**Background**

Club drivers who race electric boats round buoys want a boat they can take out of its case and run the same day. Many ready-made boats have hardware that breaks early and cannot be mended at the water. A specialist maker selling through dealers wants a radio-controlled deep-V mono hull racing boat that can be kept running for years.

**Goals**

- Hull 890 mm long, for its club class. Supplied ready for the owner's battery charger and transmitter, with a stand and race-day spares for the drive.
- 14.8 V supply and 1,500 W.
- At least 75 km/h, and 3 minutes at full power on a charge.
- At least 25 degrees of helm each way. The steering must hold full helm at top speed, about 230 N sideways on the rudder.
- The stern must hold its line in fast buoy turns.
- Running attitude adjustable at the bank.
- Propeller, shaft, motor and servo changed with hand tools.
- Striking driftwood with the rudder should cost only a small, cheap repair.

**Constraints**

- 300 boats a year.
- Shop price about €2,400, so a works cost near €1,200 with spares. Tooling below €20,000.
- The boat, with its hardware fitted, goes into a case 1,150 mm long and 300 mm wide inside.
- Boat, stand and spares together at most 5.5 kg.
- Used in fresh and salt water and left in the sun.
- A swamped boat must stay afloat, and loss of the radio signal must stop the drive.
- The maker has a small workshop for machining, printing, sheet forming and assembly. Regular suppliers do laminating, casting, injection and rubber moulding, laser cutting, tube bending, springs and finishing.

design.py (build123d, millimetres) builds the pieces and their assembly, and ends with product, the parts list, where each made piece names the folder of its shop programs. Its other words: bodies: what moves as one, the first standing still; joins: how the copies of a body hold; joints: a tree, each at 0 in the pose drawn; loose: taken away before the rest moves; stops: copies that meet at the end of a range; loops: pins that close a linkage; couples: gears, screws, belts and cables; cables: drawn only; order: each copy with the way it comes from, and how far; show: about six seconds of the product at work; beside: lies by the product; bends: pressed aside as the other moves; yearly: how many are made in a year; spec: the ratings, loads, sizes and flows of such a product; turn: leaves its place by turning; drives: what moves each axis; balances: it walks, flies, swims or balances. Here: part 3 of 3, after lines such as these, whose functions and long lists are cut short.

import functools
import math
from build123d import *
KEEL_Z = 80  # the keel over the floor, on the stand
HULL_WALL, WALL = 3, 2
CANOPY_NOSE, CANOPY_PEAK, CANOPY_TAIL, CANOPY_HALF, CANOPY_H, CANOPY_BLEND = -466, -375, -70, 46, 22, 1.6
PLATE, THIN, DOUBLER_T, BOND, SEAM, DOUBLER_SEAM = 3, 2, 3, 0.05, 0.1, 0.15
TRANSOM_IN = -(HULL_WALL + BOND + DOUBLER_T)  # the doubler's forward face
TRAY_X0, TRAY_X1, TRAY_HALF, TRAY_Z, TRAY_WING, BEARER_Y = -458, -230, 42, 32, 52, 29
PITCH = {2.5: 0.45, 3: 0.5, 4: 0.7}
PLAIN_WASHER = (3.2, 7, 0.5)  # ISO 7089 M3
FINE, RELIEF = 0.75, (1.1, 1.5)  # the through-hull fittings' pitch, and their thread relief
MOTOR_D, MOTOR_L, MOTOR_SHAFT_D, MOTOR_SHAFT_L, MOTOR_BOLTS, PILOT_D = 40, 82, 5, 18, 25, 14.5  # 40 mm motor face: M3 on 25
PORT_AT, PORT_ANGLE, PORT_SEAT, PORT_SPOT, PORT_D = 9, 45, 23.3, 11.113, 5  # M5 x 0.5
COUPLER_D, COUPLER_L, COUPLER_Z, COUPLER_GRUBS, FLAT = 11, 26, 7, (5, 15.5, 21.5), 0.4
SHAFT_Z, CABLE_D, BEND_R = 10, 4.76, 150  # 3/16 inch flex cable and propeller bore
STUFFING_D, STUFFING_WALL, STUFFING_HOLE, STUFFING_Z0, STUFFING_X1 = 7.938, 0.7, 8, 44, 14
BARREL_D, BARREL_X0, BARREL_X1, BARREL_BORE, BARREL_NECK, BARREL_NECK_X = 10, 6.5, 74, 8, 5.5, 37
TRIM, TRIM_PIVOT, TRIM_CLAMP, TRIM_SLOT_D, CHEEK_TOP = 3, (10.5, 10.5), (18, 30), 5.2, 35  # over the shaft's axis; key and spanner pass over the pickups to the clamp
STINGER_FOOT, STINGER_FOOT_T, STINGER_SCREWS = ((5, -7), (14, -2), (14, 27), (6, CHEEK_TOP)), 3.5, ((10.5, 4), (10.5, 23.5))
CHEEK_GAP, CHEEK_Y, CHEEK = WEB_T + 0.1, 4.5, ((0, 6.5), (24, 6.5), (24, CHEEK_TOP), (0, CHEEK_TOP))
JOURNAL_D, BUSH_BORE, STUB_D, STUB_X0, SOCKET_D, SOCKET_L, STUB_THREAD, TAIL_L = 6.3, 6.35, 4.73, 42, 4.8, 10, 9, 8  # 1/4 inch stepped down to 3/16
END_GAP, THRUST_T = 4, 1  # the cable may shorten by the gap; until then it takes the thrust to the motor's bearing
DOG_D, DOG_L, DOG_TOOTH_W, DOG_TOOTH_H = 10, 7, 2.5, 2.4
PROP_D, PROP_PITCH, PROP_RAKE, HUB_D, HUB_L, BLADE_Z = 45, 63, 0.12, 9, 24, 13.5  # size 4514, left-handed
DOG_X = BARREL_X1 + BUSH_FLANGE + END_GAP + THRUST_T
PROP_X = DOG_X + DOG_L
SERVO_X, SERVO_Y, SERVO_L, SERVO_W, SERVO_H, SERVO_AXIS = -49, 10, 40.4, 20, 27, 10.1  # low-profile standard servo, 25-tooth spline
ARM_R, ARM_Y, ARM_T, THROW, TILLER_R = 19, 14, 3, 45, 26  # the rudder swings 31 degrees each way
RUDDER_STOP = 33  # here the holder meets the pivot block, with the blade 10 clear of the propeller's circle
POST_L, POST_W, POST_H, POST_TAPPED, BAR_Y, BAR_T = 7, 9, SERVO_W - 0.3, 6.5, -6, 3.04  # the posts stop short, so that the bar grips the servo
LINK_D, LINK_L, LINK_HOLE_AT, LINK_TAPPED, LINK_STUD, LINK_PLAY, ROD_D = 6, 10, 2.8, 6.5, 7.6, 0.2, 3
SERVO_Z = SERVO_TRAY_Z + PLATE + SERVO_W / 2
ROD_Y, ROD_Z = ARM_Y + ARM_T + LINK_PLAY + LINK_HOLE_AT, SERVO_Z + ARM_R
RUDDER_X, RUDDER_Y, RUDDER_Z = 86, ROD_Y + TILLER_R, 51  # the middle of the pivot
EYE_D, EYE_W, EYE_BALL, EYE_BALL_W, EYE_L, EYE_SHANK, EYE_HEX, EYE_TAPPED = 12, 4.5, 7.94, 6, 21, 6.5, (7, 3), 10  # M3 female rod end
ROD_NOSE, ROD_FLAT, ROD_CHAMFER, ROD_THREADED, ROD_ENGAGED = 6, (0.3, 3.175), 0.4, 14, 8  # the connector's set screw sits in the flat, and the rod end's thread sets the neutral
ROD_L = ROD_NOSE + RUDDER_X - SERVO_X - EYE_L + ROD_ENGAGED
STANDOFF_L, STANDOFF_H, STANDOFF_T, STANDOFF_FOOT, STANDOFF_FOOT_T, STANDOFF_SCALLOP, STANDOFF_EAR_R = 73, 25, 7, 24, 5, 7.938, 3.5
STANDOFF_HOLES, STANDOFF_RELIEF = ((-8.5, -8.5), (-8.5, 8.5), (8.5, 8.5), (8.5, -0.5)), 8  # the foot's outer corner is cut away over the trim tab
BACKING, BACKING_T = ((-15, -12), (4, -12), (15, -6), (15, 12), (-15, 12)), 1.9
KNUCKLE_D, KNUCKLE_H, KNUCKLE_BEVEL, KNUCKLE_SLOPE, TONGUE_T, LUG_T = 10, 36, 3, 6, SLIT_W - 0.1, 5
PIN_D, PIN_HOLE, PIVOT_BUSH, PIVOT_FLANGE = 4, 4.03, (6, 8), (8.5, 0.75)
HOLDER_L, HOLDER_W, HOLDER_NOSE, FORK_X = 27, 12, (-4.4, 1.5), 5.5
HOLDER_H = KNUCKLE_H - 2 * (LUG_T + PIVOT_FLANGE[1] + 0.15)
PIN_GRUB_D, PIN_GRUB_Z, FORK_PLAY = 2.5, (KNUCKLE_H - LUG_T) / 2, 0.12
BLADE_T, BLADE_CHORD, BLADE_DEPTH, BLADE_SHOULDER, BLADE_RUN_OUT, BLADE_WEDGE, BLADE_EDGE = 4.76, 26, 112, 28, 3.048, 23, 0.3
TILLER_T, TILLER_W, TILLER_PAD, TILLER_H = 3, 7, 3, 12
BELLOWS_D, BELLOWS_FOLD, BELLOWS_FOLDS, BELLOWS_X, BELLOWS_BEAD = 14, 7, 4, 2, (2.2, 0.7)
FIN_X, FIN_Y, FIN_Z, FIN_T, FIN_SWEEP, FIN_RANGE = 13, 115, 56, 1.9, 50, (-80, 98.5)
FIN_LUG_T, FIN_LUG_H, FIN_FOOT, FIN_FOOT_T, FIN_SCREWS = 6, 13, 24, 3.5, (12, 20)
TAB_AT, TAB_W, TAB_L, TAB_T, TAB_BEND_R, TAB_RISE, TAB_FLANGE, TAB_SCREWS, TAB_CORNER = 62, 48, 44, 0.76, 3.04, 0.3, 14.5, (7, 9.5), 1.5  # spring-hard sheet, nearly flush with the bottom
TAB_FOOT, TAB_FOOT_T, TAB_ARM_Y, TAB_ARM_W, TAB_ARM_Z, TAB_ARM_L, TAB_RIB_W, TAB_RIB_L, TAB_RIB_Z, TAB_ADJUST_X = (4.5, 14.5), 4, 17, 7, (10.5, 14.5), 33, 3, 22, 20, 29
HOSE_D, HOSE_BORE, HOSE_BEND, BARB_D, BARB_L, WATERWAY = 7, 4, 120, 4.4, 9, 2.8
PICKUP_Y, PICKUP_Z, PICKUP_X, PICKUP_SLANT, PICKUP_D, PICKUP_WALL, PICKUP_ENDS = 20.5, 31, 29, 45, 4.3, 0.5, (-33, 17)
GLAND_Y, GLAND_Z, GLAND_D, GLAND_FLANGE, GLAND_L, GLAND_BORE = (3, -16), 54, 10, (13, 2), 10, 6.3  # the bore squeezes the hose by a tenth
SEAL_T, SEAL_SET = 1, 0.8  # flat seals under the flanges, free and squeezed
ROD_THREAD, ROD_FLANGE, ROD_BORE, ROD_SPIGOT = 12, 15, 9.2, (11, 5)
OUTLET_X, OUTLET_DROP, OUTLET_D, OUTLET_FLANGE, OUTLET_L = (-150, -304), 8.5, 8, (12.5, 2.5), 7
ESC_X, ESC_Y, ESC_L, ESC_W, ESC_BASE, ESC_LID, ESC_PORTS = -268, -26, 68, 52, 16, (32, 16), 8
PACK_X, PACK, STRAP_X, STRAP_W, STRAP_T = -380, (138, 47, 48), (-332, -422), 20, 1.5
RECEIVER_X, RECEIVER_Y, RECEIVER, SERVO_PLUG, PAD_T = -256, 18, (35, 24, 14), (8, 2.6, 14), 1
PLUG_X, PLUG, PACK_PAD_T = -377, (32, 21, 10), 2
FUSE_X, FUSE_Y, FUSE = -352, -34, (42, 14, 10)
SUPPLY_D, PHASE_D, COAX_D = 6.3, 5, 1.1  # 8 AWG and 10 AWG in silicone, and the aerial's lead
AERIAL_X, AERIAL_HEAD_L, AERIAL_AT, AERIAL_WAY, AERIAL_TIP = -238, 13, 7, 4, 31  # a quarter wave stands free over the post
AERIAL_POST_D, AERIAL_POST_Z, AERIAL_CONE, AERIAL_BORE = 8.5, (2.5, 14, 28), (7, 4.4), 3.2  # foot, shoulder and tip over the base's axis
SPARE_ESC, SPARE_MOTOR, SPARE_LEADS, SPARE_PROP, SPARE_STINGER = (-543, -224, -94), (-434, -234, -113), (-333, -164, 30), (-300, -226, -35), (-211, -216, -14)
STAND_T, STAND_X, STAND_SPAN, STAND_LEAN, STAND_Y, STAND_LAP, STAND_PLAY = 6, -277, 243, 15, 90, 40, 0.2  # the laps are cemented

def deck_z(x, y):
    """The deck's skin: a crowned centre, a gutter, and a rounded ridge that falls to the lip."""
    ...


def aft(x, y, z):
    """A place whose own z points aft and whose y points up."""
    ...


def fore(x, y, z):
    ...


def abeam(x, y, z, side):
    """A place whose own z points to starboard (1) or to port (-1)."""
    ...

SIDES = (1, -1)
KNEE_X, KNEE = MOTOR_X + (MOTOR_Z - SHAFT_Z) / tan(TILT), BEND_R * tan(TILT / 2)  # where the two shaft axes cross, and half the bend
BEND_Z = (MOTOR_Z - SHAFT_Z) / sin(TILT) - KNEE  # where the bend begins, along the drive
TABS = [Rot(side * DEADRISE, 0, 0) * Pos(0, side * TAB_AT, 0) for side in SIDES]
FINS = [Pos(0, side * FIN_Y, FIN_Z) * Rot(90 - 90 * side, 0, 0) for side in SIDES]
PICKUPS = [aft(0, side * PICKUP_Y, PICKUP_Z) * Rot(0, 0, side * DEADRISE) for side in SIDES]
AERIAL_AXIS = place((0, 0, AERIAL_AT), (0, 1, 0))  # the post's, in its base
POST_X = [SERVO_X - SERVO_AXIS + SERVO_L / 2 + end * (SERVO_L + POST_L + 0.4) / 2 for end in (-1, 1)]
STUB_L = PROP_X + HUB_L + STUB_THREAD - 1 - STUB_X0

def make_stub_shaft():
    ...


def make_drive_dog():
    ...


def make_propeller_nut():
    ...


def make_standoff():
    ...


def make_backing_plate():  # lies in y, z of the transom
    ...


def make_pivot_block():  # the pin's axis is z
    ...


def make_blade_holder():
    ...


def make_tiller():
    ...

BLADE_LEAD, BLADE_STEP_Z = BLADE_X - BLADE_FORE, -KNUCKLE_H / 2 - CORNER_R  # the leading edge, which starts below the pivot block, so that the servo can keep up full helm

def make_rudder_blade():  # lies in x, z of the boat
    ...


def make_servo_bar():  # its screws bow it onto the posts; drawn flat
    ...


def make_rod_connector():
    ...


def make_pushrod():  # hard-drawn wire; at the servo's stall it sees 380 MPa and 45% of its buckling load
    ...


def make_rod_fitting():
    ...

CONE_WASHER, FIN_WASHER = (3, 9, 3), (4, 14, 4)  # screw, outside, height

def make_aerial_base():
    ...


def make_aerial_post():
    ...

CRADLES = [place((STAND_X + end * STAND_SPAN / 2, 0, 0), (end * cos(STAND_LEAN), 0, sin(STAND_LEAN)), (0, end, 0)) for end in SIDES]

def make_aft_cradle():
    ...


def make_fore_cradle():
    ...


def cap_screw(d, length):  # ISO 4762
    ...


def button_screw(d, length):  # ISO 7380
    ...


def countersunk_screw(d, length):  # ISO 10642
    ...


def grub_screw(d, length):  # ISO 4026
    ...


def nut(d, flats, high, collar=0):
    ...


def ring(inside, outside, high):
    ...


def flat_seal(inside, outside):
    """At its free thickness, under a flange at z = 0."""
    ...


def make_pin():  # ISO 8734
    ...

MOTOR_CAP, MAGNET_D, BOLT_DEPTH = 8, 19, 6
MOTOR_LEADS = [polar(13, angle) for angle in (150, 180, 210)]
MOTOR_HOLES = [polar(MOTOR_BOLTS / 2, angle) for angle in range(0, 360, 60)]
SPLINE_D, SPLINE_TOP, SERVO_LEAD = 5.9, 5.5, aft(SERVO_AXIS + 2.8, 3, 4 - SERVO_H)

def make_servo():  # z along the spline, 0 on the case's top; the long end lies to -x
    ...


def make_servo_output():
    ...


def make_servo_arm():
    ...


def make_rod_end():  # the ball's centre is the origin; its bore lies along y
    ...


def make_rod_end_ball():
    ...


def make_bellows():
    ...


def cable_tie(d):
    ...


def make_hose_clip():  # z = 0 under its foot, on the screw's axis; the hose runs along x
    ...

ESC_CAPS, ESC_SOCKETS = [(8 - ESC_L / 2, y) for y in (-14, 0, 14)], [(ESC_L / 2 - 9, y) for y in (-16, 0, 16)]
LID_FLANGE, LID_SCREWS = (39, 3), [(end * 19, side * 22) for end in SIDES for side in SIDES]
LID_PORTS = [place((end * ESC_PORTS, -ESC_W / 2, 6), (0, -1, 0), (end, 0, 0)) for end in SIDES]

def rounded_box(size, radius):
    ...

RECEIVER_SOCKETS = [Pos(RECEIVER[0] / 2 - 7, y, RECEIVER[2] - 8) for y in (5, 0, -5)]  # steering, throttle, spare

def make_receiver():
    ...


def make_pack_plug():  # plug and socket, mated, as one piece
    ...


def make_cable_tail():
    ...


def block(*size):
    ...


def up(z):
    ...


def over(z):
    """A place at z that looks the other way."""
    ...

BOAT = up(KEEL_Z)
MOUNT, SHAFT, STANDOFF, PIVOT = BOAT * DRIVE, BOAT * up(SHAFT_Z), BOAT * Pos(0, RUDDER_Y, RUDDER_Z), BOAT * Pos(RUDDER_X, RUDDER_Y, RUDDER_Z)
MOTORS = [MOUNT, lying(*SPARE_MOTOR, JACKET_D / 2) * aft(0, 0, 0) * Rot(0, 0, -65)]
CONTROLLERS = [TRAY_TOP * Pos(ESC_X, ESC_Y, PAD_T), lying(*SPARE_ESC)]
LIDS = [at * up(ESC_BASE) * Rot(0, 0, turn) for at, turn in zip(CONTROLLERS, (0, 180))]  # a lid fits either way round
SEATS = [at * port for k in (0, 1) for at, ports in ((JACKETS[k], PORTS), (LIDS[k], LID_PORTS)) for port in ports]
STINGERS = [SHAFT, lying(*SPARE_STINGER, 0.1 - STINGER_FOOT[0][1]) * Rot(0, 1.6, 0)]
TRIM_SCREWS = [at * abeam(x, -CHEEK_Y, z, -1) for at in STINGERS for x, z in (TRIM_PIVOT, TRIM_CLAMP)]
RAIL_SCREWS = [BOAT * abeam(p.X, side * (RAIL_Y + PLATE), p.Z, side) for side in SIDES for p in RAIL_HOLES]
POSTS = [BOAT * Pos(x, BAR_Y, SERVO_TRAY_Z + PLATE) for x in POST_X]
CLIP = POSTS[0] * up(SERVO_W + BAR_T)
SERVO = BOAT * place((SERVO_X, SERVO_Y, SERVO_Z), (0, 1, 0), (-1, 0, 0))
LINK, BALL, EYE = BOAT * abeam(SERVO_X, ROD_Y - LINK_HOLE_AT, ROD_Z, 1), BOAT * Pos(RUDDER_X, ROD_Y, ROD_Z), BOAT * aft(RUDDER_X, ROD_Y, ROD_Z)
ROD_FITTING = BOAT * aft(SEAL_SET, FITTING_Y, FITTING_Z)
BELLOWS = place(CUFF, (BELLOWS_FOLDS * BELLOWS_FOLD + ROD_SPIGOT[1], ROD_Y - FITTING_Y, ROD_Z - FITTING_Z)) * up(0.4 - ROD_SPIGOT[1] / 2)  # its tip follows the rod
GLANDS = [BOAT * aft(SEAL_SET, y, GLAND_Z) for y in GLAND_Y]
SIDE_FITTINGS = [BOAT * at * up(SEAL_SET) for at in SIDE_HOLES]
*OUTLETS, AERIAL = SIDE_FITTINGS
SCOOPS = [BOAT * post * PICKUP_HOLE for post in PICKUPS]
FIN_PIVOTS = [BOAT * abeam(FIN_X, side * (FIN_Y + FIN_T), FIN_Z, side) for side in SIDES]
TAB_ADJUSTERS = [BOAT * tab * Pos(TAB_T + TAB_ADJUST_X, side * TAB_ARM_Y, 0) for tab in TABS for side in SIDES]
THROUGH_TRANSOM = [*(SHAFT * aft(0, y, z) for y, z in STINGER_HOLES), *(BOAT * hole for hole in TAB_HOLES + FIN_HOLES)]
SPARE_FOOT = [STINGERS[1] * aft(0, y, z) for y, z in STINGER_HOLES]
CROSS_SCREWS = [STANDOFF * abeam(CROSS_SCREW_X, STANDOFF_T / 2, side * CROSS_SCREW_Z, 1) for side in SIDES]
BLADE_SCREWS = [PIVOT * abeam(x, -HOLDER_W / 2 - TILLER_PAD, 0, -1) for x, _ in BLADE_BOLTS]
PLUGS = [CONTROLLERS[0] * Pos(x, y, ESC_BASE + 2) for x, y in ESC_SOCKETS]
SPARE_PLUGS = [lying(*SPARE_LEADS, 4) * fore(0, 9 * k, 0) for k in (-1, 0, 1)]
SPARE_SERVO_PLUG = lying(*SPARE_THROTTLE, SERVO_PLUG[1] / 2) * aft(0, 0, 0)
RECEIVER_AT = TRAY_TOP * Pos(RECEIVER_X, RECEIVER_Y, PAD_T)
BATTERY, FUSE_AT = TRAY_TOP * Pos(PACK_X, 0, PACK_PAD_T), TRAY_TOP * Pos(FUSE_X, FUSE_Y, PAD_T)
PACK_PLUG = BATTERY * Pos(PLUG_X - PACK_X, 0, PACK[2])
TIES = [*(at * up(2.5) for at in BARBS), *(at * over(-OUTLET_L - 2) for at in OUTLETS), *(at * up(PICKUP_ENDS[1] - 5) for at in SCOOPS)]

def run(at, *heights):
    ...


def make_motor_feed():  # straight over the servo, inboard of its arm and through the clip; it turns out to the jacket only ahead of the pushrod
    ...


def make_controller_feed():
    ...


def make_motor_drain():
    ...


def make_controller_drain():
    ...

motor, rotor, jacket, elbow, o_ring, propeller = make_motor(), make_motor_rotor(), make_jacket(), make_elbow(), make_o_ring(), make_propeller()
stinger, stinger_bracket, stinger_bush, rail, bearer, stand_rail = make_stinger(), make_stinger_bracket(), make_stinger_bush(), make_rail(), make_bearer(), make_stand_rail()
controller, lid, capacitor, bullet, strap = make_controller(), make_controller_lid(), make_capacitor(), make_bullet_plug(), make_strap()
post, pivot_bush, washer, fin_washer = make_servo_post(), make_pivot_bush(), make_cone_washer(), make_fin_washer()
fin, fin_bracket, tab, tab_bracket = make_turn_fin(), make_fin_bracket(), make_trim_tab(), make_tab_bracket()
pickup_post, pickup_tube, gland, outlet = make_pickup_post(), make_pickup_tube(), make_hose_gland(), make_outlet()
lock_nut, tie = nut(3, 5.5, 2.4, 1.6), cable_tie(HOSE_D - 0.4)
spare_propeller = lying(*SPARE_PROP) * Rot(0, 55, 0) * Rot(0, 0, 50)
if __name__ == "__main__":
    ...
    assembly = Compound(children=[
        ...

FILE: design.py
        *[at * cap_screw(3, 14) for at in TRIM_SCREWS],  # Trim screw
        *[at * over(-2 * CHEEK_Y) * lock_nut for at in TRIM_SCREWS],  # Trim nut
        *[at * up(STINGER_FOOT_T) * cap_screw(3, 14) for at in THROUGH_TRANSOM[:4] + SPARE_FOOT],  # Stinger screw
        *[at * over(0) * lock_nut for at in SPARE_FOOT],  # Foot nut
        SHAFT * aft(STUB_X0, 0, 0) * make_cable_tail(),  # Cable tail-1
        SHAFT * aft(STUB_X0, 0, 0) * make_stub_shaft(),  # Stub shaft-1
        SHAFT * aft(DOG_X - THRUST_T, 0, 0) * ring(6.4, DOG_D, THRUST_T),  # Thrust washer-1
        SHAFT * aft(DOG_X, 0, 0) * make_drive_dog(),  # Drive dog-1
        SHAFT * Pos(DOG_X + DOG_L / 2, 0, STUB_D / 2 - FLAT + 3) * grub_screw(3, 3),  # Dog grub-1
        *[at * propeller for at in (SHAFT * aft(PROP_X, 0, 0) * Rot(0, 0, 90), up(-(spare_propeller * propeller).bounding_box().min.Z) * spare_propeller)],  # Propeller
        SHAFT * aft(PROP_X + HUB_L, 0, 0) * make_propeller_nut(),  # Propeller nut-1

        *[at * post for at in POSTS],  # Servo post
        *[at * over(-PLATE) * countersunk_screw(3, 8) for at in POSTS],  # Post screw
        BOAT * Pos(sum(POST_X) / 2, BAR_Y, SERVO_Z + SERVO_W / 2) * make_servo_bar(),  # Servo bar-1
        SERVO * make_servo(),  # Servo-1
        SERVO * make_servo_output(),  # Servo output-1
        SERVO * make_servo_arm(),  # Servo arm-1
        SERVO * up(ARM_Y + ARM_T - SERVO_Y) * button_screw(3, 6),  # Arm screw-1
        LINK * make_rod_connector(),  # Rod connector-1
        LINK * over(-ARM_T - 2 * LINK_PLAY) * lock_nut,  # Connector nut-1
        LINK * up(LINK_HOLE_AT + ROD_D / 2 - ROD_FLAT[0] + 6) * grub_screw(3, 6),  # Connector grub-1
        BOAT * aft(SERVO_X - ROD_NOSE, ROD_Y, ROD_Z) * make_pushrod(),  # Pushrod-1
        EYE * over(-EYE_L) * nut(3, 5.5, 2.4),  # Jam nut-1
        EYE * make_rod_end(),  # Rod end-1
        BALL * make_rod_end_ball(),  # Rod end ball-1
        BALL * over(-EYE_BALL_W / 2) * ring(*PLAIN_WASHER),  # Ball washer-1
        BALL * up(EYE_BALL_W / 2) * cap_screw(3, 14),  # Ball screw-1
        BALL * over(-EYE_BALL_W / 2 - PLAIN_WASHER[2] - TILLER_T) * lock_nut,  # Ball nut-1
        ROD_FITTING * make_rod_fitting(),  # Rod fitting-1
        ROD_FITTING * flat_seal(ROD_THREAD, ROD_FLANGE),  # Rod seal-1
        ROD_FITTING * over(TRANSOM_IN - SEAL_SET) * nut(ROD_THREAD, 14, 2),  # Rod nut-1
        BELLOWS * make_bellows(),  # Bellows-1
        ROD_FITTING * up(BELLOWS_X + 1.6) * Rot(0, 0, 90) * cable_tie(ROD_SPIGOT[0] + 1.4),  # Bellows tie-1
        STANDOFF * make_standoff(),  # Standoff-1
        STANDOFF * aft(TRANSOM_IN - BACKING_T, 0, 0) * make_backing_plate(),  # Backing plate-1
        *[STANDOFF * fore(TRANSOM_IN - BACKING_T, y, z) * cap_screw(3, 14) for y, z in STANDOFF_HOLES],  # Standoff screw
        PIVOT * make_pivot_block(),  # Pivot block-1
        *[at * cap_screw(3, 12) for at in CROSS_SCREWS],  # Cross screw
        *[at * over(-STANDOFF_T) * ring(*PLAIN_WASHER) for at in CROSS_SCREWS],  # Cross washer
        *[at * over(-STANDOFF_T - PLAIN_WASHER[2]) * lock_nut for at in CROSS_SCREWS],  # Cross nut
        PIVOT * up(0.5 - KNUCKLE_H / 2) * make_pin(),  # Pivot pin-1
        PIVOT * aft(PIN_D / 2 + 3, 0, PIN_GRUB_Z) * grub_screw(PIN_GRUB_D, 3),  # Pin grub-1
        PIVOT * make_blade_holder(),  # Blade holder-1
        *[PIVOT * at * pivot_bush for at in (up(HOLDER_H / 2), over(-HOLDER_H / 2))],  # Pivot bush
        PIVOT * make_tiller(),  # Tiller-1
        PIVOT * abeam(0, 0, 0, -1) * make_rudder_blade(),  # Rudder blade-1
        BLADE_SCREWS[0] * cap_screw(3, 20),  # Blade screw-1
        BLADE_SCREWS[0] * over(-HOLDER_W - TILLER_PAD) * lock_nut,  # Blade nut-1
        BLADE_SCREWS[1] * cap_screw(2.5, 20),  # Shear screw-1
        BLADE_SCREWS[1] * over(-HOLDER_W - TILLER_PAD) * nut(2.5, 5, 2, 0.75),  # Shear nut-1

        *[BOAT * at * tab for at in TABS],  # Trim tab
        *[BOAT * at * Pos(TAB_T, 0, 0) * tab_bracket for at in TABS],  # Tab bracket
        *[at * up(TAB_T + TAB_FOOT_T) * cap_screw(3, 16) for at in THROUGH_TRANSOM[4:8]],  # Tab screw
        *[at * up(TAB_RISE + TAB_T + 20) * cap_screw(3, 20) for at in TAB_ADJUSTERS],  # Tab adjuster
        *[at * up(TAB_ARM_Z[1]) * lock_nut for at in TAB_ADJUSTERS],  # Adjuster nut
        *[BOAT * at * fin_bracket for at in FINS],  # Fin bracket
        *[at * up(FIN_FOOT_T) * cap_screw(3, 14) for at in THROUGH_TRANSOM[8:]],  # Fin bracket screw
        *[at * over(TRANSOM_IN) * lock_nut for at in THROUGH_TRANSOM],  # Transom nut
        *[BOAT * abeam(FIN_X, side * (FIN_Y + FIN_T / 2), FIN_Z, -1) * Rot(0, 0, FIN_SWEEP) * fin for side in SIDES],  # Turn fin
        *[at * fin_washer for at in FIN_PIVOTS],  # Fin washer
        *[at * up(FIN_WASHER[2] / 2) * button_screw(4, 16) for at in FIN_PIVOTS],  # Fin screw
        *[at * over(-FIN_T - FIN_LUG_T) * nut(4, 7, 3.2, 1.8) for at in FIN_PIVOTS],  # Fin nut

        *[BOAT * at * pickup_post for at in PICKUPS],  # Pickup post
        *[BOAT * at * over(TRANSOM_IN) * cap_screw(4, 14) for at in PICKUPS],  # Pickup screw
        *[at * pickup_tube for at in SCOOPS],  # Pickup tube
        *[at * aft(PICKUP_D / 2 + 3, 0, 0) * grub_screw(3, 3) for at in SCOOPS],  # Pickup grub
        *[at * gland for at in GLANDS],  # Hose gland
        *[at * flat_seal(GLAND_D, GLAND_FLANGE[0]) for at in GLANDS],  # Gland seal
        *[at * over(TRANSOM_IN - SEAL_SET) * nut(GLAND_D, 12, 2) for at in GLANDS],  # Gland nut
        *[at * outlet for at in OUTLETS],  # Outlet
        *[at * flat_seal(OUTLET_D, OUTLET_FLANGE[0]) for at in SIDE_FITTINGS],  # Outlet seal

        *[at * over(-HULL_WALL - SEAL_SET) * nut(OUTLET_D, 10, 2) for at in SIDE_FITTINGS],  # Outlet nut
        make_motor_feed(),  # Motor feed hose-1
        make_motor_drain(),  # Motor drain hose-1
        make_controller_feed(),  # Controller feed hose-1
        make_controller_drain(),  # Controller drain hose-1
        *[at * tie for at in TIES],  # Hose tie
        CLIP * make_hose_clip(),  # Hose clip-1

        CONTROLLERS[0] * over(0) * block(ESC_L - 8, ESC_W - 10, PAD_T),  # Controller pad-1
        *[at * controller for at in CONTROLLERS],  # Controller
        *[at * lid for at in LIDS],  # Controller lid
        *[at * Pos(x, y, LID_FLANGE[1]) * cap_screw(2, LID_FLANGE[1]) for at in LIDS for x, y in LID_SCREWS],  # Lid screw
        *[at * Pos(x, y, ESC_BASE) * capacitor for at in CONTROLLERS for x, y in ESC_CAPS],  # Capacitor
        *[at * Pos(x, y, ESC_BASE - 8) * ring(5.5, 8, 10) for at in CONTROLLERS for x, y in ESC_SOCKETS],  # Phase socket
        *[at * bullet for at in PLUGS + SPARE_PLUGS],  # Phase plug
        RECEIVER_AT * over(0) * block(RECEIVER[0] - 4, RECEIVER[1] - 4, PAD_T),  # Receiver pad-1
        RECEIVER_AT * make_receiver(),  # Receiver-1
        *[at * block(*SERVO_PLUG) for at in (RECEIVER_AT * RECEIVER_SOCKETS[0], RECEIVER_AT * RECEIVER_SOCKETS[1], SPARE_SERVO_PLUG)],  # Servo plug
        AERIAL * make_aerial_base(),  # Aerial base-1
        AERIAL * AERIAL_AXIS * make_aerial_post(),  # Aerial post-1
        BATTERY * over(0) * block(PACK[0] - 8, PACK[1] - 8, PACK_PAD_T),  # Battery pad-1
        BATTERY * rounded_box(PACK, 3),  # Battery-1
        *[BOAT * Pos(x, 0, TRAY_Z) * strap for x in STRAP_X],  # Strap
        FUSE_AT * over(0) * block(FUSE[0] - 4, FUSE[1] - 4, PAD_T),  # Fuse pad-1
        FUSE_AT * rounded_box(FUSE, 2),  # Fuse-1
        PACK_PLUG * make_pack_plug(),  # Battery plug-1

        CRADLES[0] * make_aft_cradle(),  # Aft cradle-1
        CRADLES[1] * make_fore_cradle(),  # Fore cradle-1
        *[abeam(STAND_X, side * STAND_Y + STAND_T / 2, 0, -1) * stand_rail for side in SIDES],  # Stand rail
    ])


# ======== The product

def copies(name, last=1, first=1):
    return [f"{name}-{k}" for k in range(first, last + 1)]


def ones(*names):
    return [f"{name}-1" for name in names]


def way(at):
    return list(at.z_axis.direction)


def put(names, source=(0, 0, 1), travel=30):
    """A step: the copies come from a direction, or along the axis of a place."""
    return {"put": [names] if isinstance(names, str) else names, "from": way(source) if isinstance(source, Location) else list(source), "travel": travel}


def each(name, places, travel=20, first=1):
    return [put(f"{name}-{k}", at, travel) for k, at in enumerate(places, first)]


def group(name, steps, *moves):
    return [{"group": name, "steps": steps}, {"put": [f"@{name}"], "path": [list(move) for move in moves]}]


def along(at, distance):
    return at.z_axis.direction * distance


def in_place(how, *names):
    return [{"put": [name], "in_place": how} for name in names]


def made(name, material, finish, **more):
    return {"folder": name.lower().replace(" ", "_"), "material": material, "finish": finish, **more}


def bought(what, material, finish, grams, **more):
    return {"bought": what, "material": material, "finish": finish, "grams": grams, **more}


def thread(male, d, pitch, at, z0, z1):
    start, end = run(at, z0, z1)
    return {"male": male, "d": d, "pitch": pitch, "from": list(start), "to": list(end)}


def hinge(name, on, moves, at, **more):
    return {"name": name, "type": "hinge", "on": on, "moves": moves, "at": list(at.position), "axis": way(at), **more}


def lead(d, colour, *points):
    """A cable through (point, direction) pairs, or places that it passes along their z."""
    pairs = [(p.position, way(p)) if isinstance(p, Location) else p for p in points]
    return {"d": d, "finish": colour, "through": [["hull", list(at), list(heading)] for at, heading in pairs]}


def phase_lead(start, end):
    """Up out of the motor, and in an arch down into its plug."""
    rise = Vector(TRAY_X1 + 8, 0.7 * end.position.Y + 12, end.position.Z)
    span = end.position - rise
    return lead(PHASE_D, "black rubber", start, (rise, UP), (rise + span / 2 + Vector(0, 0, 14), span), end)


def near(spare, x, y, z):
    return spare[0] + x, spare[1] + y, z


def via(x, y, z, *heading):
    return (x, y, z + KEEL_Z), heading


HERE, UP, DOWN, ASTERN, AHEAD, STARBOARD, PORT = Location(), (0, 0, 1), (0, 0, -1), (1, 0, 0), (-1, 0, 0), (0, 1, 0), (0, -1, 0)
ALLOY, STAINLESS, SPRING, LAMINATE = "aluminium 6061-T6", "stainless steel 303", "stainless spring steel 301", "phenolic laminate"
HULL_RED, RED, BLUE, BRIGHT, BLACK, PLUS = "#d0121e plastic", "#a3122a anodised aluminium", "#1579b8 anodised aluminium", "aluminium", "#1d1d1f plastic", "#c0281e plastic"
MOTOR = "brushless inrunner motor 4082, 2000 rpm/V, 4 poles, 14.8 V 150 A"
STEERING_SERVO = "waterproof low-profile servo 25 kg cm, 90 degrees of travel, 7.4 V"
ROD_END = "female rod end M3 with a 3 bore, stainless steel, PTFE lined"
CONTROLLER = "water-cooled brushless speed controller 200 A, 14.8 V, with 7.4 V 5 A receiver supply and low-voltage cut-off"
HOSES = ("Motor feed hose", "Motor drain hose", "Controller feed hose", "Controller drain hose")
FASTENERS = {  # set screws, screws in tapped holes and the propeller nut go in with thread lock, the elbows with sealant; neither is drawn
    "ISO7380 M3x10": ["Washer screw", "Motor screw"], "ISO7380 M3x12": ["Clip screw"], "ISO7380 M3x6": ["Arm screw"], "ISO7380 M4x16": ["Fin screw"], "ISO10642 M3x8": ["Post screw"],
    "ISO4762 M2.5x10": ["Tube grub"], "ISO4762 M3x12": ["Cross screw"], "ISO4762 M4x14": ["Pickup screw"],
    "ISO4762 M3x14": ["Trim screw", "Stinger screw", "Fin bracket screw", "Ball screw", "Standoff screw"], "ISO4762 M3x16": ["Tab screw"], "ISO4762 M3x20": ["Blade screw", "Tab adjuster"],
    "ISO4026 M2.5x3": ["Pin grub"], "ISO4026 M4x3": ["Coupler grub"], "ISO4026 M4x2.5": ["Collet grub"], "ISO4026 M3x3": ["Dog grub", "Pickup grub"], "ISO4026 M3x6": ["Connector grub"],
    "ISO10511 M3": ["Trim nut", "Connector nut", "Cross nut", "Blade nut", "Transom nut", "Foot nut", "Adjuster nut", "Ball nut"], "ISO10511 M2.5": ["Shear nut"], "ISO10511 M4": ["Fin nut"],
    "ISO4032 M3": ["Jam nut"], "ISO7089 M3": ["Cross washer", "Ball washer"],
}


def motor_steps(k):
    """The jacket goes over the can, and takes its elbows."""
    at, seats = MOTORS[k - 1], SEATS[4 * k - 4:4 * k - 2]
    return [{"put": [f"Jacket-{k}"]}, put(f"O-ring-{2 * k - 1}", at * over(0), 10), put(f"O-ring-{2 * k}", at, 10), put([f"Motor-{k}", f"Motor rotor-{k}"], at * over(0), 110),
            *each("Elbow washer", seats, first=4 * k - 3), *each("Elbow", seats, first=4 * k - 3)]


def controller_steps(k):
    seats = SEATS[4 * k - 2:4 * k]
    return [{"put": [f"Controller-{k}", f"Controller lid-{k}", *copies("Lid screw", 4 * k, 4 * k - 3), *copies("Capacitor", 3 * k, 3 * k - 2), *copies("Phase socket", 3 * k, 3 * k - 2)]},
            *each("Elbow washer", seats, first=4 * k - 1), *each("Elbow", seats, first=4 * k - 1)]


def stinger_steps(k, name):
    axis, screws = STINGERS[k - 1] * aft(0, 0, 0), TRIM_SCREWS[2 * k - 2:2 * k]
    return [put(name, axis, 40), put(f"Stinger bush-{k}", axis), *each("Trim screw", screws, first=2 * k - 1), *each("Trim nut", [at * over(0) for at in screws], 8, 2 * k - 1)]


product = {
    "name": "RC deep-V mono racing boat, 890 mm",
    "yearly": 300,
    "pieces": {
        "Hull": made("Hull", "ASA", HULL_RED, inside=BLACK),
        **{name: made(name, "ASA", HULL_RED) for name in ("Deck", "Hatch")},
        **{name: made(name, "ABS", BLACK) for name in ("Inner deck", "Inner hatch")},
        **{name: made(name, LAMINATE, BLACK) for name in ("Doubler", "Rail", "Saddle", "Bearer", "Servo tray", "Battery tray")},
        "Nose plug": bought("two-part epoxy casting resin", "resin", BLACK, 15),
        "Float": bought("two-part polyurethane resin that rises to a closed-cell foam of 32 kg/m3", "foam", "#e8e2d0 plastic", 67),
        **{name: made(name, ALLOY, RED) for name in ("Face plate", "Mount tube", "Rear plate", "Servo post", "Servo bar", "Pickup post", "Aerial post")},
        **{name: made(name, ALLOY, BRIGHT) for name in ("Stinger", "Stinger bracket", "Tiller", "Backing plate", "Fin bracket", "Tab bracket", "Cone washer", "Fin washer")},
        **{f"Red {name.lower()}": made(name, ALLOY, RED) for name in ("Stinger", "Stinger bracket")},
        **{name: made(name, ALLOY, BRIGHT, threads=[thread(True, d, FINE, HERE, -RELIEF[1], -GLAND_L)]) for name, d in (("Hose gland", GLAND_D), ("Rod fitting", ROD_THREAD))},
        **{name: made(name, ALLOY, finish, threads=[thread(True, OUTLET_D, FINE, HERE, -RELIEF[1], -OUTLET_L)]) for name, finish in (("Outlet", BRIGHT), ("Aerial base", RED))},
        **{name: made(name, "aluminium 7075-T6", BRIGHT) for name in ("Standoff", "Pivot block", "Blade holder", "Rudder blade", "Turn fin")},
        "Jacket": made("Jacket", ALLOY, BLUE),
        "Propeller": made("Propeller", "aluminium 7075-T6", RED),
        "Propeller nut": made("Propeller nut", ALLOY, RED, threads=[thread(False, 4, PITCH[4], HERE, 0, STUB_THREAD + 0.2)]),
        "Stub shaft": made("Stub shaft", STAINLESS, "stainless steel", threads=[thread(True, 4, PITCH[4], HERE, STUB_L, STUB_L - STUB_THREAD)]),
        **{name: made(name, STAINLESS, "stainless steel") for name in ("Coupler", "Collet", "Drive dog", "Rod connector")},
        "Pushrod": made("Pushrod", SPRING, "stainless steel", threads=[thread(True, 3, PITCH[3], HERE, ROD_L, ROD_L - ROD_THREADED)]),
        "Trim tab": made("Trim tab", SPRING, "stainless steel"),
        "Pickup tube": made("Pickup tube", "stainless steel 304", "stainless steel"),
        "Stinger bush": made("Stinger bush", "brass C360", "brass"),
        "Pivot bush": made("Pivot bush", "phosphor bronze", "bronze"),
        "Stuffing tube": made("Stuffing tube", "brass C260", "brass"),
        **{name: made(name, "acrylic", "clear") for name in ("Aft cradle", "Fore cradle", "Stand rail")},

        **{name: {"bought": size, "finish": "stainless steel", "material": "stainless steel 304"} for size, names in FASTENERS.items() for name in names},
        "Shear screw": {"bought": "ISO4762 M2.5x20", "finish": "brass", "material": "brass C360"},
        "O-ring": {"bought": "ORING 40x1.5", "material": "rubber NBR"},
        "Elbow washer": {"bought": "NYLON M5"},
        "Thrust washer": bought("PTFE thrust washer for a 1/4 inch shaft, 6.4 x 10 x 1", "PTFE", "white plastic", 0.12),
        **{f"{name} seal": bought(f"flat sealing washer {d} x {outside} x {SEAL_T}, NBR", "rubber NBR", "black rubber", 0.1)
           for name, d, outside in (("Outlet", OUTLET_D, OUTLET_FLANGE[0]), ("Gland", GLAND_D, GLAND_FLANGE[0]), ("Rod", ROD_THREAD, ROD_FLANGE))},
        "Rod nut": bought("thin panel nut M12x0.75, hexagon 14, 2 thick, brass", "brass C360", "nickel", 1, threads=[thread(False, ROD_THREAD, FINE, HERE, 0, 2)]),
        "Gland nut": bought("thin panel nut M10x0.75, hexagon 12, 2 thick, brass", "brass C360", "nickel", 0.88, threads=[thread(False, GLAND_D, FINE, HERE, 0, 2)]),
        "Outlet nut": bought("thin panel nut M8x0.75, hexagon 10, 2 thick, brass", "brass C360", "nickel", 0.69, threads=[thread(False, OUTLET_D, FINE, HERE, 0, 2)]),
        "Elbow": bought("water elbow M5x0.5 with a barb for 4 mm hose", "brass C360", "brass", 3.4, threads=[thread(True, PORT_D, 0.5, HERE, 0, -3.2)]),
        "Pivot pin": bought("hardened dowel pin 4 m6 x 35, stainless steel, ISO 8734", "stainless steel 420", "stainless steel", 3.4),
        "Motor": bought(MOTOR, ALLOY, BLUE, 310, threads=[thread(False, 3, PITCH[3], Pos(*hole), 0, -BOLT_DEPTH) for hole in MOTOR_HOLES]),
        "Motor rotor": bought(MOTOR, "steel C45", "steel", 147),
        "Flex cable": bought("wound flex shaft 3/16 inch, front end soldered solid", "spring steel", "steel", 8),
        "Cable tail": bought("wound flex shaft 3/16 inch, rear end", "spring steel", "steel", 2),
        "Liner": bought("PTFE liner tube 5.2 x 6.4", "PTFE", "white plastic", 2.8, flexible=True),
        "Shaft seal": bought("silicone sealing boot for a 5/16 inch stuffing tube and a 3/16 inch flex shaft", "silicone", "white plastic", 0.6),
        "Servo": bought(STEERING_SERVO, ALLOY, BLUE, 52),
        "Servo output": bought(STEERING_SERVO, "steel C45", "steel", 4, threads=[thread(False, 3, PITCH[3], HERE, SPLINE_TOP, 0)]),
        "Servo arm": bought("aluminium servo arm, 25 teeth, 19 mm", ALLOY, "#d9a520 anodised aluminium", 2),
        "Rod end": bought(ROD_END, "stainless steel 304", "stainless steel", 4.5, threads=[thread(False, 3, PITCH[3], HERE, -EYE_L, EYE_TAPPED - EYE_L)]),
        "Rod end ball": bought(ROD_END, "stainless steel 420", "stainless steel", 1.5),
        "Bellows": bought("pushrod bellows 14 x 39, EPDM", "rubber EPDM", "black rubber", 1.2),
        **{name: bought("silicone hose 4 x 7", "silicone", "#e8261c plastic", grams, tube=HOSE_D) for name, grams in zip(HOSES, (11, 4, 13, 2.5))},
        **{name: bought("cable tie 2.5 x 100, nylon, 80 N", "PA6", "#f2d000 plastic", 0.3, flexible=True) for name in ("Hose tie", "Bellows tie")},
        "Hose clip": bought("P-clip for 7 mm hose, aluminium band 9 x 0.8, M3 hole", "aluminium 5052-H32", BRIGHT, 0.8),
        "Controller": bought(CONTROLLER, "ABS", BLACK, 120),
        "Controller lid": bought(CONTROLLER, ALLOY, "#2f6f96 anodised aluminium", 55, threads=[thread(False, PORT_D, 0.5, port, 0, -5) for port in LID_PORTS]),
        "Lid screw": bought(CONTROLLER, "steel C45", "blackened steel", 0.2),
        "Capacitor": bought(CONTROLLER, ALLOY, BRIGHT, 4),
        "Phase socket": bought(CONTROLLER, "brass C360", "gold", 2.2),
        "Phase plug": bought("5.5 mm bullet plug 150 A, in its sleeve", "brass C360", "#e9c21c plastic", 3),
        "Receiver": bought("waterproof 2.4 GHz radio receiver, 3 channels, fail-safe, 7.4 V, with a coaxial wire aerial", "ABS", BLACK, 10),
        "Servo plug": bought("keyed 3-pin servo plug", "PA6", BLACK, 0.5),
        **{name: bought("double-sided foam tape, 1 mm", "foam", "#555555 plastic", grams) for name, grams in (("Controller pad", 1), ("Receiver pad", 0.3), ("Fuse pad", 0.2))},
        "Battery pad": bought("self-adhesive hook-and-loop tape, mated pair, 2 mm", "fabric", "black fabric", 5),
        "Fuse": bought("MIDI fuse link 125 A 32 V, in a sealed in-line sleeve", "PA6", "#c0281e plastic", 10),
        "Battery": bought("lithium-polymer battery pack 4S 14.8 V 6500 mAh 100 C, hard case", "ABS", "#c9ccd1 plastic", 640),
        "Battery plug": bought("keyed anti-spark battery plug and socket, 180 A", "PA6", "#e9c21c plastic", 16),
        "Strap": bought("hook-and-loop strap 20 x 250 with buckle", "fabric", "black fabric", 5, flexible=True),
    },
    "bodies": {
        "hull": ["Hull-1"],
        "rotor": [*ones("Motor rotor", "Coupler", "Coupler grub", "Collet", "Flex cable"), *copies("Collet grub", 2)],
        "stinger": ones("Stinger", "Stinger bush"),
        "propeller": ones("Stub shaft", "Cable tail", "Thrust washer", "Drive dog", "Dog grub", "Propeller", "Propeller nut"),  # the thrust washer is free on its shaft
        "servo arm": ones("Servo output", "Servo arm", "Arm screw"),
        "pushrod": ones("Pushrod", "Rod connector", "Connector nut", "Connector grub", "Jam nut", "Rod end"),
        "rudder": [*ones("Blade holder", "Tiller", "Rudder blade", "Blade screw", "Blade nut", "Shear screw", "Shear nut", "Rod end ball", "Ball washer", "Ball screw", "Ball nut"), *copies("Pivot bush", 2)],
        "starboard fin": ["Turn fin-1"],
        "port fin": ["Turn fin-2"],
        "hatch": ones("Hatch", "Inner hatch"),
    },
    "joins": [
        *([name, "Hull-1", "glue"] for name in (*ones("Deck", "Inner deck", "Doubler", "Stuffing tube", "Nose plug", "Float", "Saddle"), *copies("Rail", 2), *copies("Bearer", 2))),
        *([name, "Deck-1", "glue"] for name in ones("Inner deck", "Doubler", "Nose plug")), ["Inner hatch-1", "Hatch-1", "glue"],
        *([name, "Doubler-1", "glue"] for name in copies("Transom nut", 12)),  # potted in epoxy, so that the hardware unscrews from outside
        *([plate, name, "glue"] for plate in ones("Servo tray", "Saddle") for name in copies("Rail", 2)),
        *(["Battery tray-1", name, "glue"] for name in (*copies("Bearer", 2), *ones("Controller pad", "Receiver pad", "Fuse pad", "Battery pad"))),
        ["Controller-1", "Controller pad-1", "glue"], ["Receiver-1", "Receiver pad-1", "glue"], ["Fuse-1", "Fuse pad-1", "glue"],
        ["Battery plug-1", "Battery-1", "rests"],  # its four stiff leads keep it there
        ["Mount tube-1", "Face plate-1", "glue"], ["Aerial post-1", "Aerial base-1", "glue"],
        ["Stinger bush-1", "Stinger-1", "glue"], ["Stinger bush-2", "Red stinger-1", "glue"],
        ["Red stinger bracket-1", "Red stinger-1", "clamp"],
        *([name, "Blade holder-1", "glue"] for name in copies("Pivot bush", 2)),
        ["Cable tail-1", "Stub shaft-1", "solder"], ["Collet-1", "Flex cable-1", "clamp"], ["Hose clip-1", "Motor feed hose-1", "clamp"],
        *([f"Phase plug-{k}", f"Phase socket-{k}", "press"] for k in (1, 2, 3)), *([name, "Receiver-1", "press"] for name in copies("Servo plug", 2)),  # spring contacts that pull apart by hand
        *([f"Hose tie-{k}", f"{HOSES[j]}-1", "clamp"] for k, j in enumerate((0, 1, 2, 3, 1, 3, 0, 2), 1)), ["Bellows tie-1", "Bellows-1", "clamp"],
        *([name, "Battery-1", "tie"] for name in copies("Strap", 2)),  # hook-and-loop straps; the pad under the pack stops it sliding
        *([f"O-ring-{k}", f"Motor-{(k + 1) // 2}", "press"] for k in range(1, 5)), ["Bellows-1", "Rod fitting-1", "press"], *(["Shaft seal-1", name, "press"] for name in ones("Stuffing tube", "Mount tube")),  # rubber that grips by its squeeze or stretch
        *([cradle, name, "glue"] for cradle in ones("Aft cradle", "Fore cradle") for name in copies("Stand rail", 2)),
        *(["Hull-1", name, "rests"] for name in ones("Aft cradle", "Fore cradle")),
    ],
    "joints": [
        hinge("motor", "hull", "rotor", MOUNT),
        hinge("trim", "hull", "stinger", TRIM_SCREWS[0], range=[-TRIM, TRIM], holds_by=["Stinger bracket-1", "Stinger-1"]),
        hinge("propeller", "stinger", "propeller", SHAFT * aft(PROP_X, 0, 0)),
        hinge("servo", "hull", "servo arm", SERVO, range=[-THROW, THROW]),
        {"name": "link", "type": "ball", "on": "servo arm", "moves": "pushrod", "at": list((LINK * up(-LINK_PLAY - ARM_T / 2)).position), "axis": way(LINK), "range": {"tilt": [-3.6, 3.6], "lean": [-3.6, 3.6], "turn": [-50, 50]}},
        hinge("rudder", "hull", "rudder", PIVOT, range=[-RUDDER_STOP, RUDDER_STOP]),
        *(hinge(name, "hull", name, BOAT * abeam(FIN_X, side * FIN_Y, FIN_Z, -1), range=list(FIN_RANGE), holds_by=[f"Fin washer-{k}", f"Turn fin-{k}"]) for k, side, name in ((1, 1, "starboard fin"), (2, -1, "port fin"))),
        # The trim tabs are set by bending them with their screws, up to 4 under the bottom at the tip, and spring back; they have no joint
        {"name": "hatch", "type": "slide", "on": "hull", "moves": "hatch", "at": [CANOPY_PEAK, 0, KEEL_Z + deck_z(CANOPY_PEAK, 0)], "axis": [0, 0, 1], "range": [0, 120], "loose": True},
    ],
    "stops": [
        *({"joint": "trim", "at": end, "between": ["Stinger-1", "Trim screw-2"]} for end in (-TRIM, TRIM)),
        *({"joint": "rudder", "at": end, "between": ["Blade holder-1", "Pivot block-1"]} for end in (-RUDDER_STOP, RUDDER_STOP)),
        *({"joint": name, "at": end, "between": [f"Turn fin-{k}", other]} for k, name in ((1, "starboard fin"), (2, "port fin")) for end, other in zip(FIN_RANGE, ones("Hull", "Deck"))),
    ],
    "loops": [{"between": ["pushrod", "rudder"], "type": "ball", "at": list(BALL.position), "axis": way(BALL)}],
    "couples": [{"follows": "propeller", "drive": "motor", "ratio": 1, "cable": True}],  # the flex shaft twists, it is not pulled; it also keeps the stub shaft in
    "drives": [
        {"joint": "motor", "by": ["Motor-1", "Motor rotor-1"], "rated": 0.48, "peak": 0.7, "speed": 29600 * 6},
        {"joint": "servo", "by": ["Servo-1", "Servo output-1"], "rated": 0.8, "peak": 2.45, "speed": 1000},
    ],
    "balances": True,
    "bends": [["Bellows-1", "Pushrod-1"], ["Liner-1", "Stinger-1"]],
    # 14.8 V, 100 A, 150 A peak: battery -> plug (the one hard cut-off) -> 125 A fuse -> controller on 8 AWG; controller -> motor on three 10 AWG phase leads with bullet plugs.
    # 7.4 V, 5 A: controller -> receiver on the throttle lead; receiver -> servo (4 A stalled) on the steering lead. Loss of signal cuts the throttle.
    # Sensing: back-EMF on the phase leads, pack voltage and heat in the controller, a potentiometer in the servo. The receiver's coaxial lead runs out through the starboard side to its aerial, over the deck.
    "cables": [
        {"d": CABLE_D, "finish": "steel", "through": [["rotor", list((MOUNT * up(BEND_Z)).position), way(MOUNT)], ["hull", [KNEE_X + KNEE, 0, KEEL_Z + SHAFT_Z], list(ASTERN)], ["propeller", [STUB_X0 - TAIL_L, 0, KEEL_Z + SHAFT_Z], list(ASTERN)]]},
        *(phase_lead(MOUNT * Pos(*at) * over(-MOTOR_L), plug * over(12)) for at, plug in zip(MOTOR_LEADS, PLUGS)),
        lead(SUPPLY_D, PLUS, CONTROLLERS[0] * fore(-ESC_L / 2, FUSE_Y - ESC_Y, 5), FUSE_AT * fore(FUSE[0] / 2, 0, 5)),
        lead(SUPPLY_D, PLUS, FUSE_AT * fore(-FUSE[0] / 2, 0, 5), via(-412, -35, 42, -1, 0, 0.2), via(-439, -36, 69, 0, 0.1, 1), via(-420, -20, 94, 1, 0.8, 0.1), PACK_PLUG * aft(-PLUG[0] / 2, -5, 5)),
        lead(SUPPLY_D, "black rubber", CONTROLLERS[0] * fore(-ESC_L / 2, -19, 8), via(-370, -46, 43, -1, 0, 0), via(-424, -45, 47, -1, 0, 0.2), via(-448, -38, 70, -0.1, 0.4, 1), via(-430, -8, 93, 0.8, 1, 0.1), PACK_PLUG * aft(-PLUG[0] / 2, 5, 5)),
        *(lead(SUPPLY_D, colour, BATTERY * aft(PACK[0] / 2, y + 14, 18), via(-292, y + 14, 72, 0, 0, 1), via(-318, y + 9, 93, -1, -0.3, 0), PACK_PLUG * fore(PLUG[0] / 2, y, 5)) for colour, y in ((PLUS, -5), ("black rubber", 5))),
        lead(1.5, "#e08a1a plastic", SERVO * SERVO_LEAD, via(-80, -9, 41, -1, 0.6, 0), via(-100, 24, 36, -0.6, 1, 0), via(-125, 36, 39, -1, 0, 0.1), via(-170, 33, 45, -1, 0, 0.2), via(-225, 27, 64, -1, -0.2, 0.3), RECEIVER_AT * RECEIVER_SOCKETS[0] * over(SERVO_PLUG[2])),
        lead(1.5, "black rubber", CONTROLLERS[0] * abeam(-ESC_L / 4, ESC_W / 2 - 1, 10, 1), via(-281, 9, 54, 0.5, 0.3, 1), via(-256, 18, 62, 1, 0, 0), RECEIVER_AT * RECEIVER_SOCKETS[1] * over(SERVO_PLUG[2])),
        lead(COAX_D, "#8a8a8a plastic", RECEIVER_AT * abeam(-8, RECEIVER[1] / 2, 8, 1), via(-256, 60, 46, 0.4, 1, 0.3), AERIAL * up(-OUTLET_L - 8), AERIAL * up(AERIAL_AT - 4),
             AERIAL * AERIAL_AXIS * up(4), AERIAL * AERIAL_AXIS * up(AERIAL_POST_Z[-1] + AERIAL_TIP)),
        *(lead(PHASE_D, "black rubber", MOTORS[1] * Pos(*at) * over(-MOTOR_L), (near(SPARE_LEADS, -44, 10, 23 - 5 * k), (1, -0.7, -0.5)), SPARE_PLUGS[k] * over(12)) for k, at in enumerate(MOTOR_LEADS)),
        *(lead(SUPPLY_D, colour, CONTROLLERS[1] * fore(-ESC_L / 2, y, 8), (near(SPARE_ESC, 3 + y, 85, 14), (0.2, 1, 0)), (near(SPARE_ESC, 22 + y / 3, 140, 3), (0.3, 1, 0))) for colour, y in (("black rubber", -18), (PLUS, 18))),
        lead(1.5, "#7a2a2a plastic", CONTROLLERS[1] * abeam(-ESC_L / 4, ESC_W / 2 - 1, 6, 1), (near(SPARE_ESC, 70, 54, 3), ASTERN), (near(SPARE_ESC, 88, 36, 1), PORT), (near(SPARE_ESC, 57, 2, 1), (-0.3, -1, 0)), SPARE_SERVO_PLUG * over(SERVO_PLUG[2])),
    ],
    "order": [
        {"put": copies("Stand rail", 2)}, *(put(name, at.y_axis.direction, 70) for name, at in zip(ones("Aft cradle", "Fore cradle"), CRADLES)), put("Hull-1", UP, 60),
        put("Doubler-1", UP, 70),
        put(copies("Trim tab", 2), ASTERN), put(copies("Tab bracket", 2), ASTERN, 50), put(copies("Tab screw", 4), ASTERN),
        *(step for k, at in enumerate(TAB_ADJUSTERS, 1) for step in group(f"adjuster {k}", [{"put": [f"Tab adjuster-{k}"]}, put(f"Adjuster nut-{k}", at * over(0), 20)], along(at, 20))),
        put(copies("Fin bracket", 2), ASTERN), put(copies("Fin bracket screw", 4), ASTERN), put(copies("Transom nut", 12), AHEAD, 10),
        *each("Turn fin", FIN_PIVOTS), *each("Fin washer", FIN_PIVOTS), *each("Fin screw", FIN_PIVOTS), *each("Fin nut", [at * over(0) for at in FIN_PIVOTS], 8),
        *(step for k, at in enumerate(SCOOPS, 1) for step in group(f"pickup {k}", [{"put": [f"Pickup post-{k}"]}, put(f"Pickup tube-{k}", at * over(0), 25), put(f"Pickup grub-{k}", at * aft(0, 0, 0), 10)], (60, 0, 0))),
        put(copies("Pickup screw", 2), AHEAD, 15),
        put([*copies("Gland seal", 2), "Rod seal-1"], ASTERN), put([*copies("Hose gland", 2), "Rod fitting-1"], ASTERN), put([*copies("Gland nut", 2), "Rod nut-1"], AHEAD, 8),
        put("Standoff-1"), put("Backing plate-1", AHEAD, 15), put(copies("Standoff screw", 4), AHEAD, 15),
        *each("Outlet seal", SIDE_FITTINGS), *each("Outlet", OUTLETS), *group("aerial", [{"put": ["Aerial base-1"]}, put("Aerial post-1", AERIAL * AERIAL_AXIS, 10)], along(AERIAL, 20)),
        *each("Outlet nut", [at * over(0) for at in SIDE_FITTINGS], 16),
        # The rails are bonded in with the mount on them. Afterwards a hex key reaches the motor's screws between the plates, and the coupler's through the window:
        # the motor slides forward off its saddle and lifts out. With the face plate's two side screws out, the mount tube goes with it and leaves the shaft seal bare.
        # The servo comes free under the bar, which swings aside once its front screw is out.
        *group("drive", [
            {"put": ["Face plate-1"]}, put("Mount tube-1", MOUNT),
            *group("motor", [*motor_steps(1), put("Coupler-1", MOUNT), put("Coupler grub-1", MOUNT * Rot(-90, 0, 0), 10), put("Collet-1", MOUNT)], along(MOUNT, -45)),
            put(copies("Motor screw", 2), MOUNT),
            *group("tube", [{"put": ["Rear plate-1"]}, put("Stuffing tube-1", MOUNT), put("Tube grub-1", MOUNT * Rot(-90, 0, 0)), put("Shaft seal-1", MOUNT * over(0), 20)], along(MOUNT, 30)),
            put("Rail-1", STARBOARD), put("Rail-2", PORT), *each("Cone washer", RAIL_SCREWS), *each("Washer screw", RAIL_SCREWS), put("Saddle-1", MOUNT * Rot(90, 0, 0)),
            *group("servo mount", [
                {"put": ["Servo tray-1"]}, put(copies("Servo post", 2)), put(copies("Post screw", 2), DOWN),
                *group("servo", [{"put": ones("Servo", "Servo output")}, put("Servo arm-1", STARBOARD), put("Arm screw-1", STARBOARD),
                                 put("Rod connector-1", STARBOARD), put("Connector nut-1", PORT)], (0, 0, 30)),
                put("Servo bar-1"), put("Hose clip-1"), put(copies("Cone washer", 6, 5)), put(["Washer screw-5", "Clip screw-1"])], (0, 0, 50)),
        ], (TRANSOM_IN - STUFFING_X1 - 0.5, 0, 0.15), (-6, 0, 1), (0, 0, 100)),
        *in_place("threaded", "Liner-1"), *group("stinger", [{"put": ["Stinger bracket-1"]}, *stinger_steps(1, "Stinger-1")], (60, 0, 0)), put(copies("Stinger screw", 4), ASTERN),
        put(copies("Bearer", 2), UP, 70), put("Battery tray-1", UP, 70), put(ones("Controller pad", "Receiver pad", "Fuse pad", "Battery pad"), UP, 70), put("Fuse-1", UP, 70),
        *group("controller", controller_steps(1), (0, 0, 70)), put("Receiver-1", UP, 70), put([*copies("Phase plug", 3), *copies("Servo plug", 2)]),
        *in_place("threaded", *ones(*HOSES)), *in_place("tied", *copies("Hose tie", 8)),
        *group("shaft", [{"put": ["Stub shaft-1"]}, put("Cable tail-1", AHEAD)], (50, 0, 0)), *in_place("threaded", "Flex cable-1"), put(copies("Collet grub", 2), MOUNT * Rot(-90, 0, 0), 10),
        put("Thrust washer-1", ASTERN, 50), put("Drive dog-1", ASTERN, 50), put("Dog grub-1"), put("Propeller-1", ASTERN, 40), put("Propeller nut-1", ASTERN),
        put("Bellows-1", ASTERN, 20), *in_place("tied", "Bellows tie-1"),
        *group("pushrod", [{"put": ["Pushrod-1"]}, put("Jam nut-1", ASTERN, 20), put(ones("Rod end", "Rod end ball"), ASTERN, 20)], (ROD_L + 5, 0, 0)), put("Connector grub-1", LINK, 8),
        *group("rudder", [
            {"put": ["Blade holder-1"]}, put("Pivot bush-1"), put("Pivot bush-2", DOWN), put("Pivot block-1", AHEAD), put("Pivot pin-1"), put("Pin grub-1", ASTERN),
            put("Rudder blade-1", ASTERN), put("Tiller-1", PORT), put(ones("Blade screw", "Shear screw"), PORT), put(ones("Blade nut", "Shear nut"), STARBOARD)], (30, 0, 0)),
        put(copies("Cross screw", 2), STARBOARD), put(copies("Cross washer", 2), PORT, 8), put(copies("Cross nut", 2), PORT, 8),
        put("Ball washer-1", ASTERN, 15), put("Ball screw-1"), put("Ball nut-1", DOWN, 10),
        *group("deck", [{"put": ["Deck-1"]}, put("Inner deck-1", DOWN, 40)], (0, 0, 80)), *in_place("poured", "Nose plug-1", "Float-1"),
        put("Battery-1", UP, 80), *in_place("tied", *copies("Strap", 2)), put("Battery plug-1"),
        *group("hatch", [{"put": ["Hatch-1"]}, put("Inner hatch-1", DOWN, 40)], (0, 0, 40)),
        *group("spare motor", motor_steps(2), (0, 0, 60)), put(copies("Phase plug", 6, 4)), *group("spare controller", controller_steps(2), (0, 0, 60)), put("Servo plug-3"), put("Propeller-2"),
        *group("spare stinger", [{"put": ["Red stinger bracket-1"]}, put(copies("Stinger screw", 8, 5), SPARE_FOOT[0]), put(copies("Foot nut", 4), SPARE_FOOT[0] * over(0), 12), *stinger_steps(2, "Red stinger-1")], (0, 0, 40)),
    ],
    "beside": ["Jacket-2", "Controller-2", "Propeller-2", "Red stinger bracket-1", "Red stinger-1"],
    "show": [
        {"move": {"hatch": 110}, "seconds": 1},
        {"move": {"motor": 1440, "servo": THROW}, "seconds": 1.2, "steady": True},
        {"move": {"motor": 4320, "servo": -THROW}, "seconds": 2, "steady": True},
        {"move": {"motor": 5760, "servo": 0}, "seconds": 1.2, "steady": True},
        {"move": {"hatch": 0}, "seconds": 1},
    ],
    "spec": {
        "grams": 4450,  # an estimate: the boat ready to run 3300, its stand 400, the parts in front 750
        "volts": 14.8, "watts": 1500,
        "loads": [
            {"on": "Rudder blade-1", "newtons": 230, "way": list(STARBOARD), "at": [RUDDER_X + BLADE_LEAD + BLADE_CHORD / 3, RUDDER_Y, KEEL_Z + (RUDDER_Z - BLADE_DEPTH) / 2]},  # full helm at top speed
            {"on": "Coupler-1", "newtons": 56, "way": way(MOUNT * over(0))},  # thrust at peak torque, through the flex shaft
            {"on": "Stinger-1", "newtons": 56, "way": list(AHEAD), "at": [BARREL_X1, 0, KEEL_Z + SHAFT_Z]},  # the same, if the end gap closes
            {"on": "Turn fin-1", "newtons": 40, "way": list(STARBOARD)},
        ],
        "flows": [{"of": "water", "bar": 3, "in": list((scoop * up(PICKUP_ENDS[0] + PICKUP_D)).position), "out": list(outlet.position), "bore": 2} for scoop, outlet in zip(SCOOPS, OUTLETS)],
    },
}
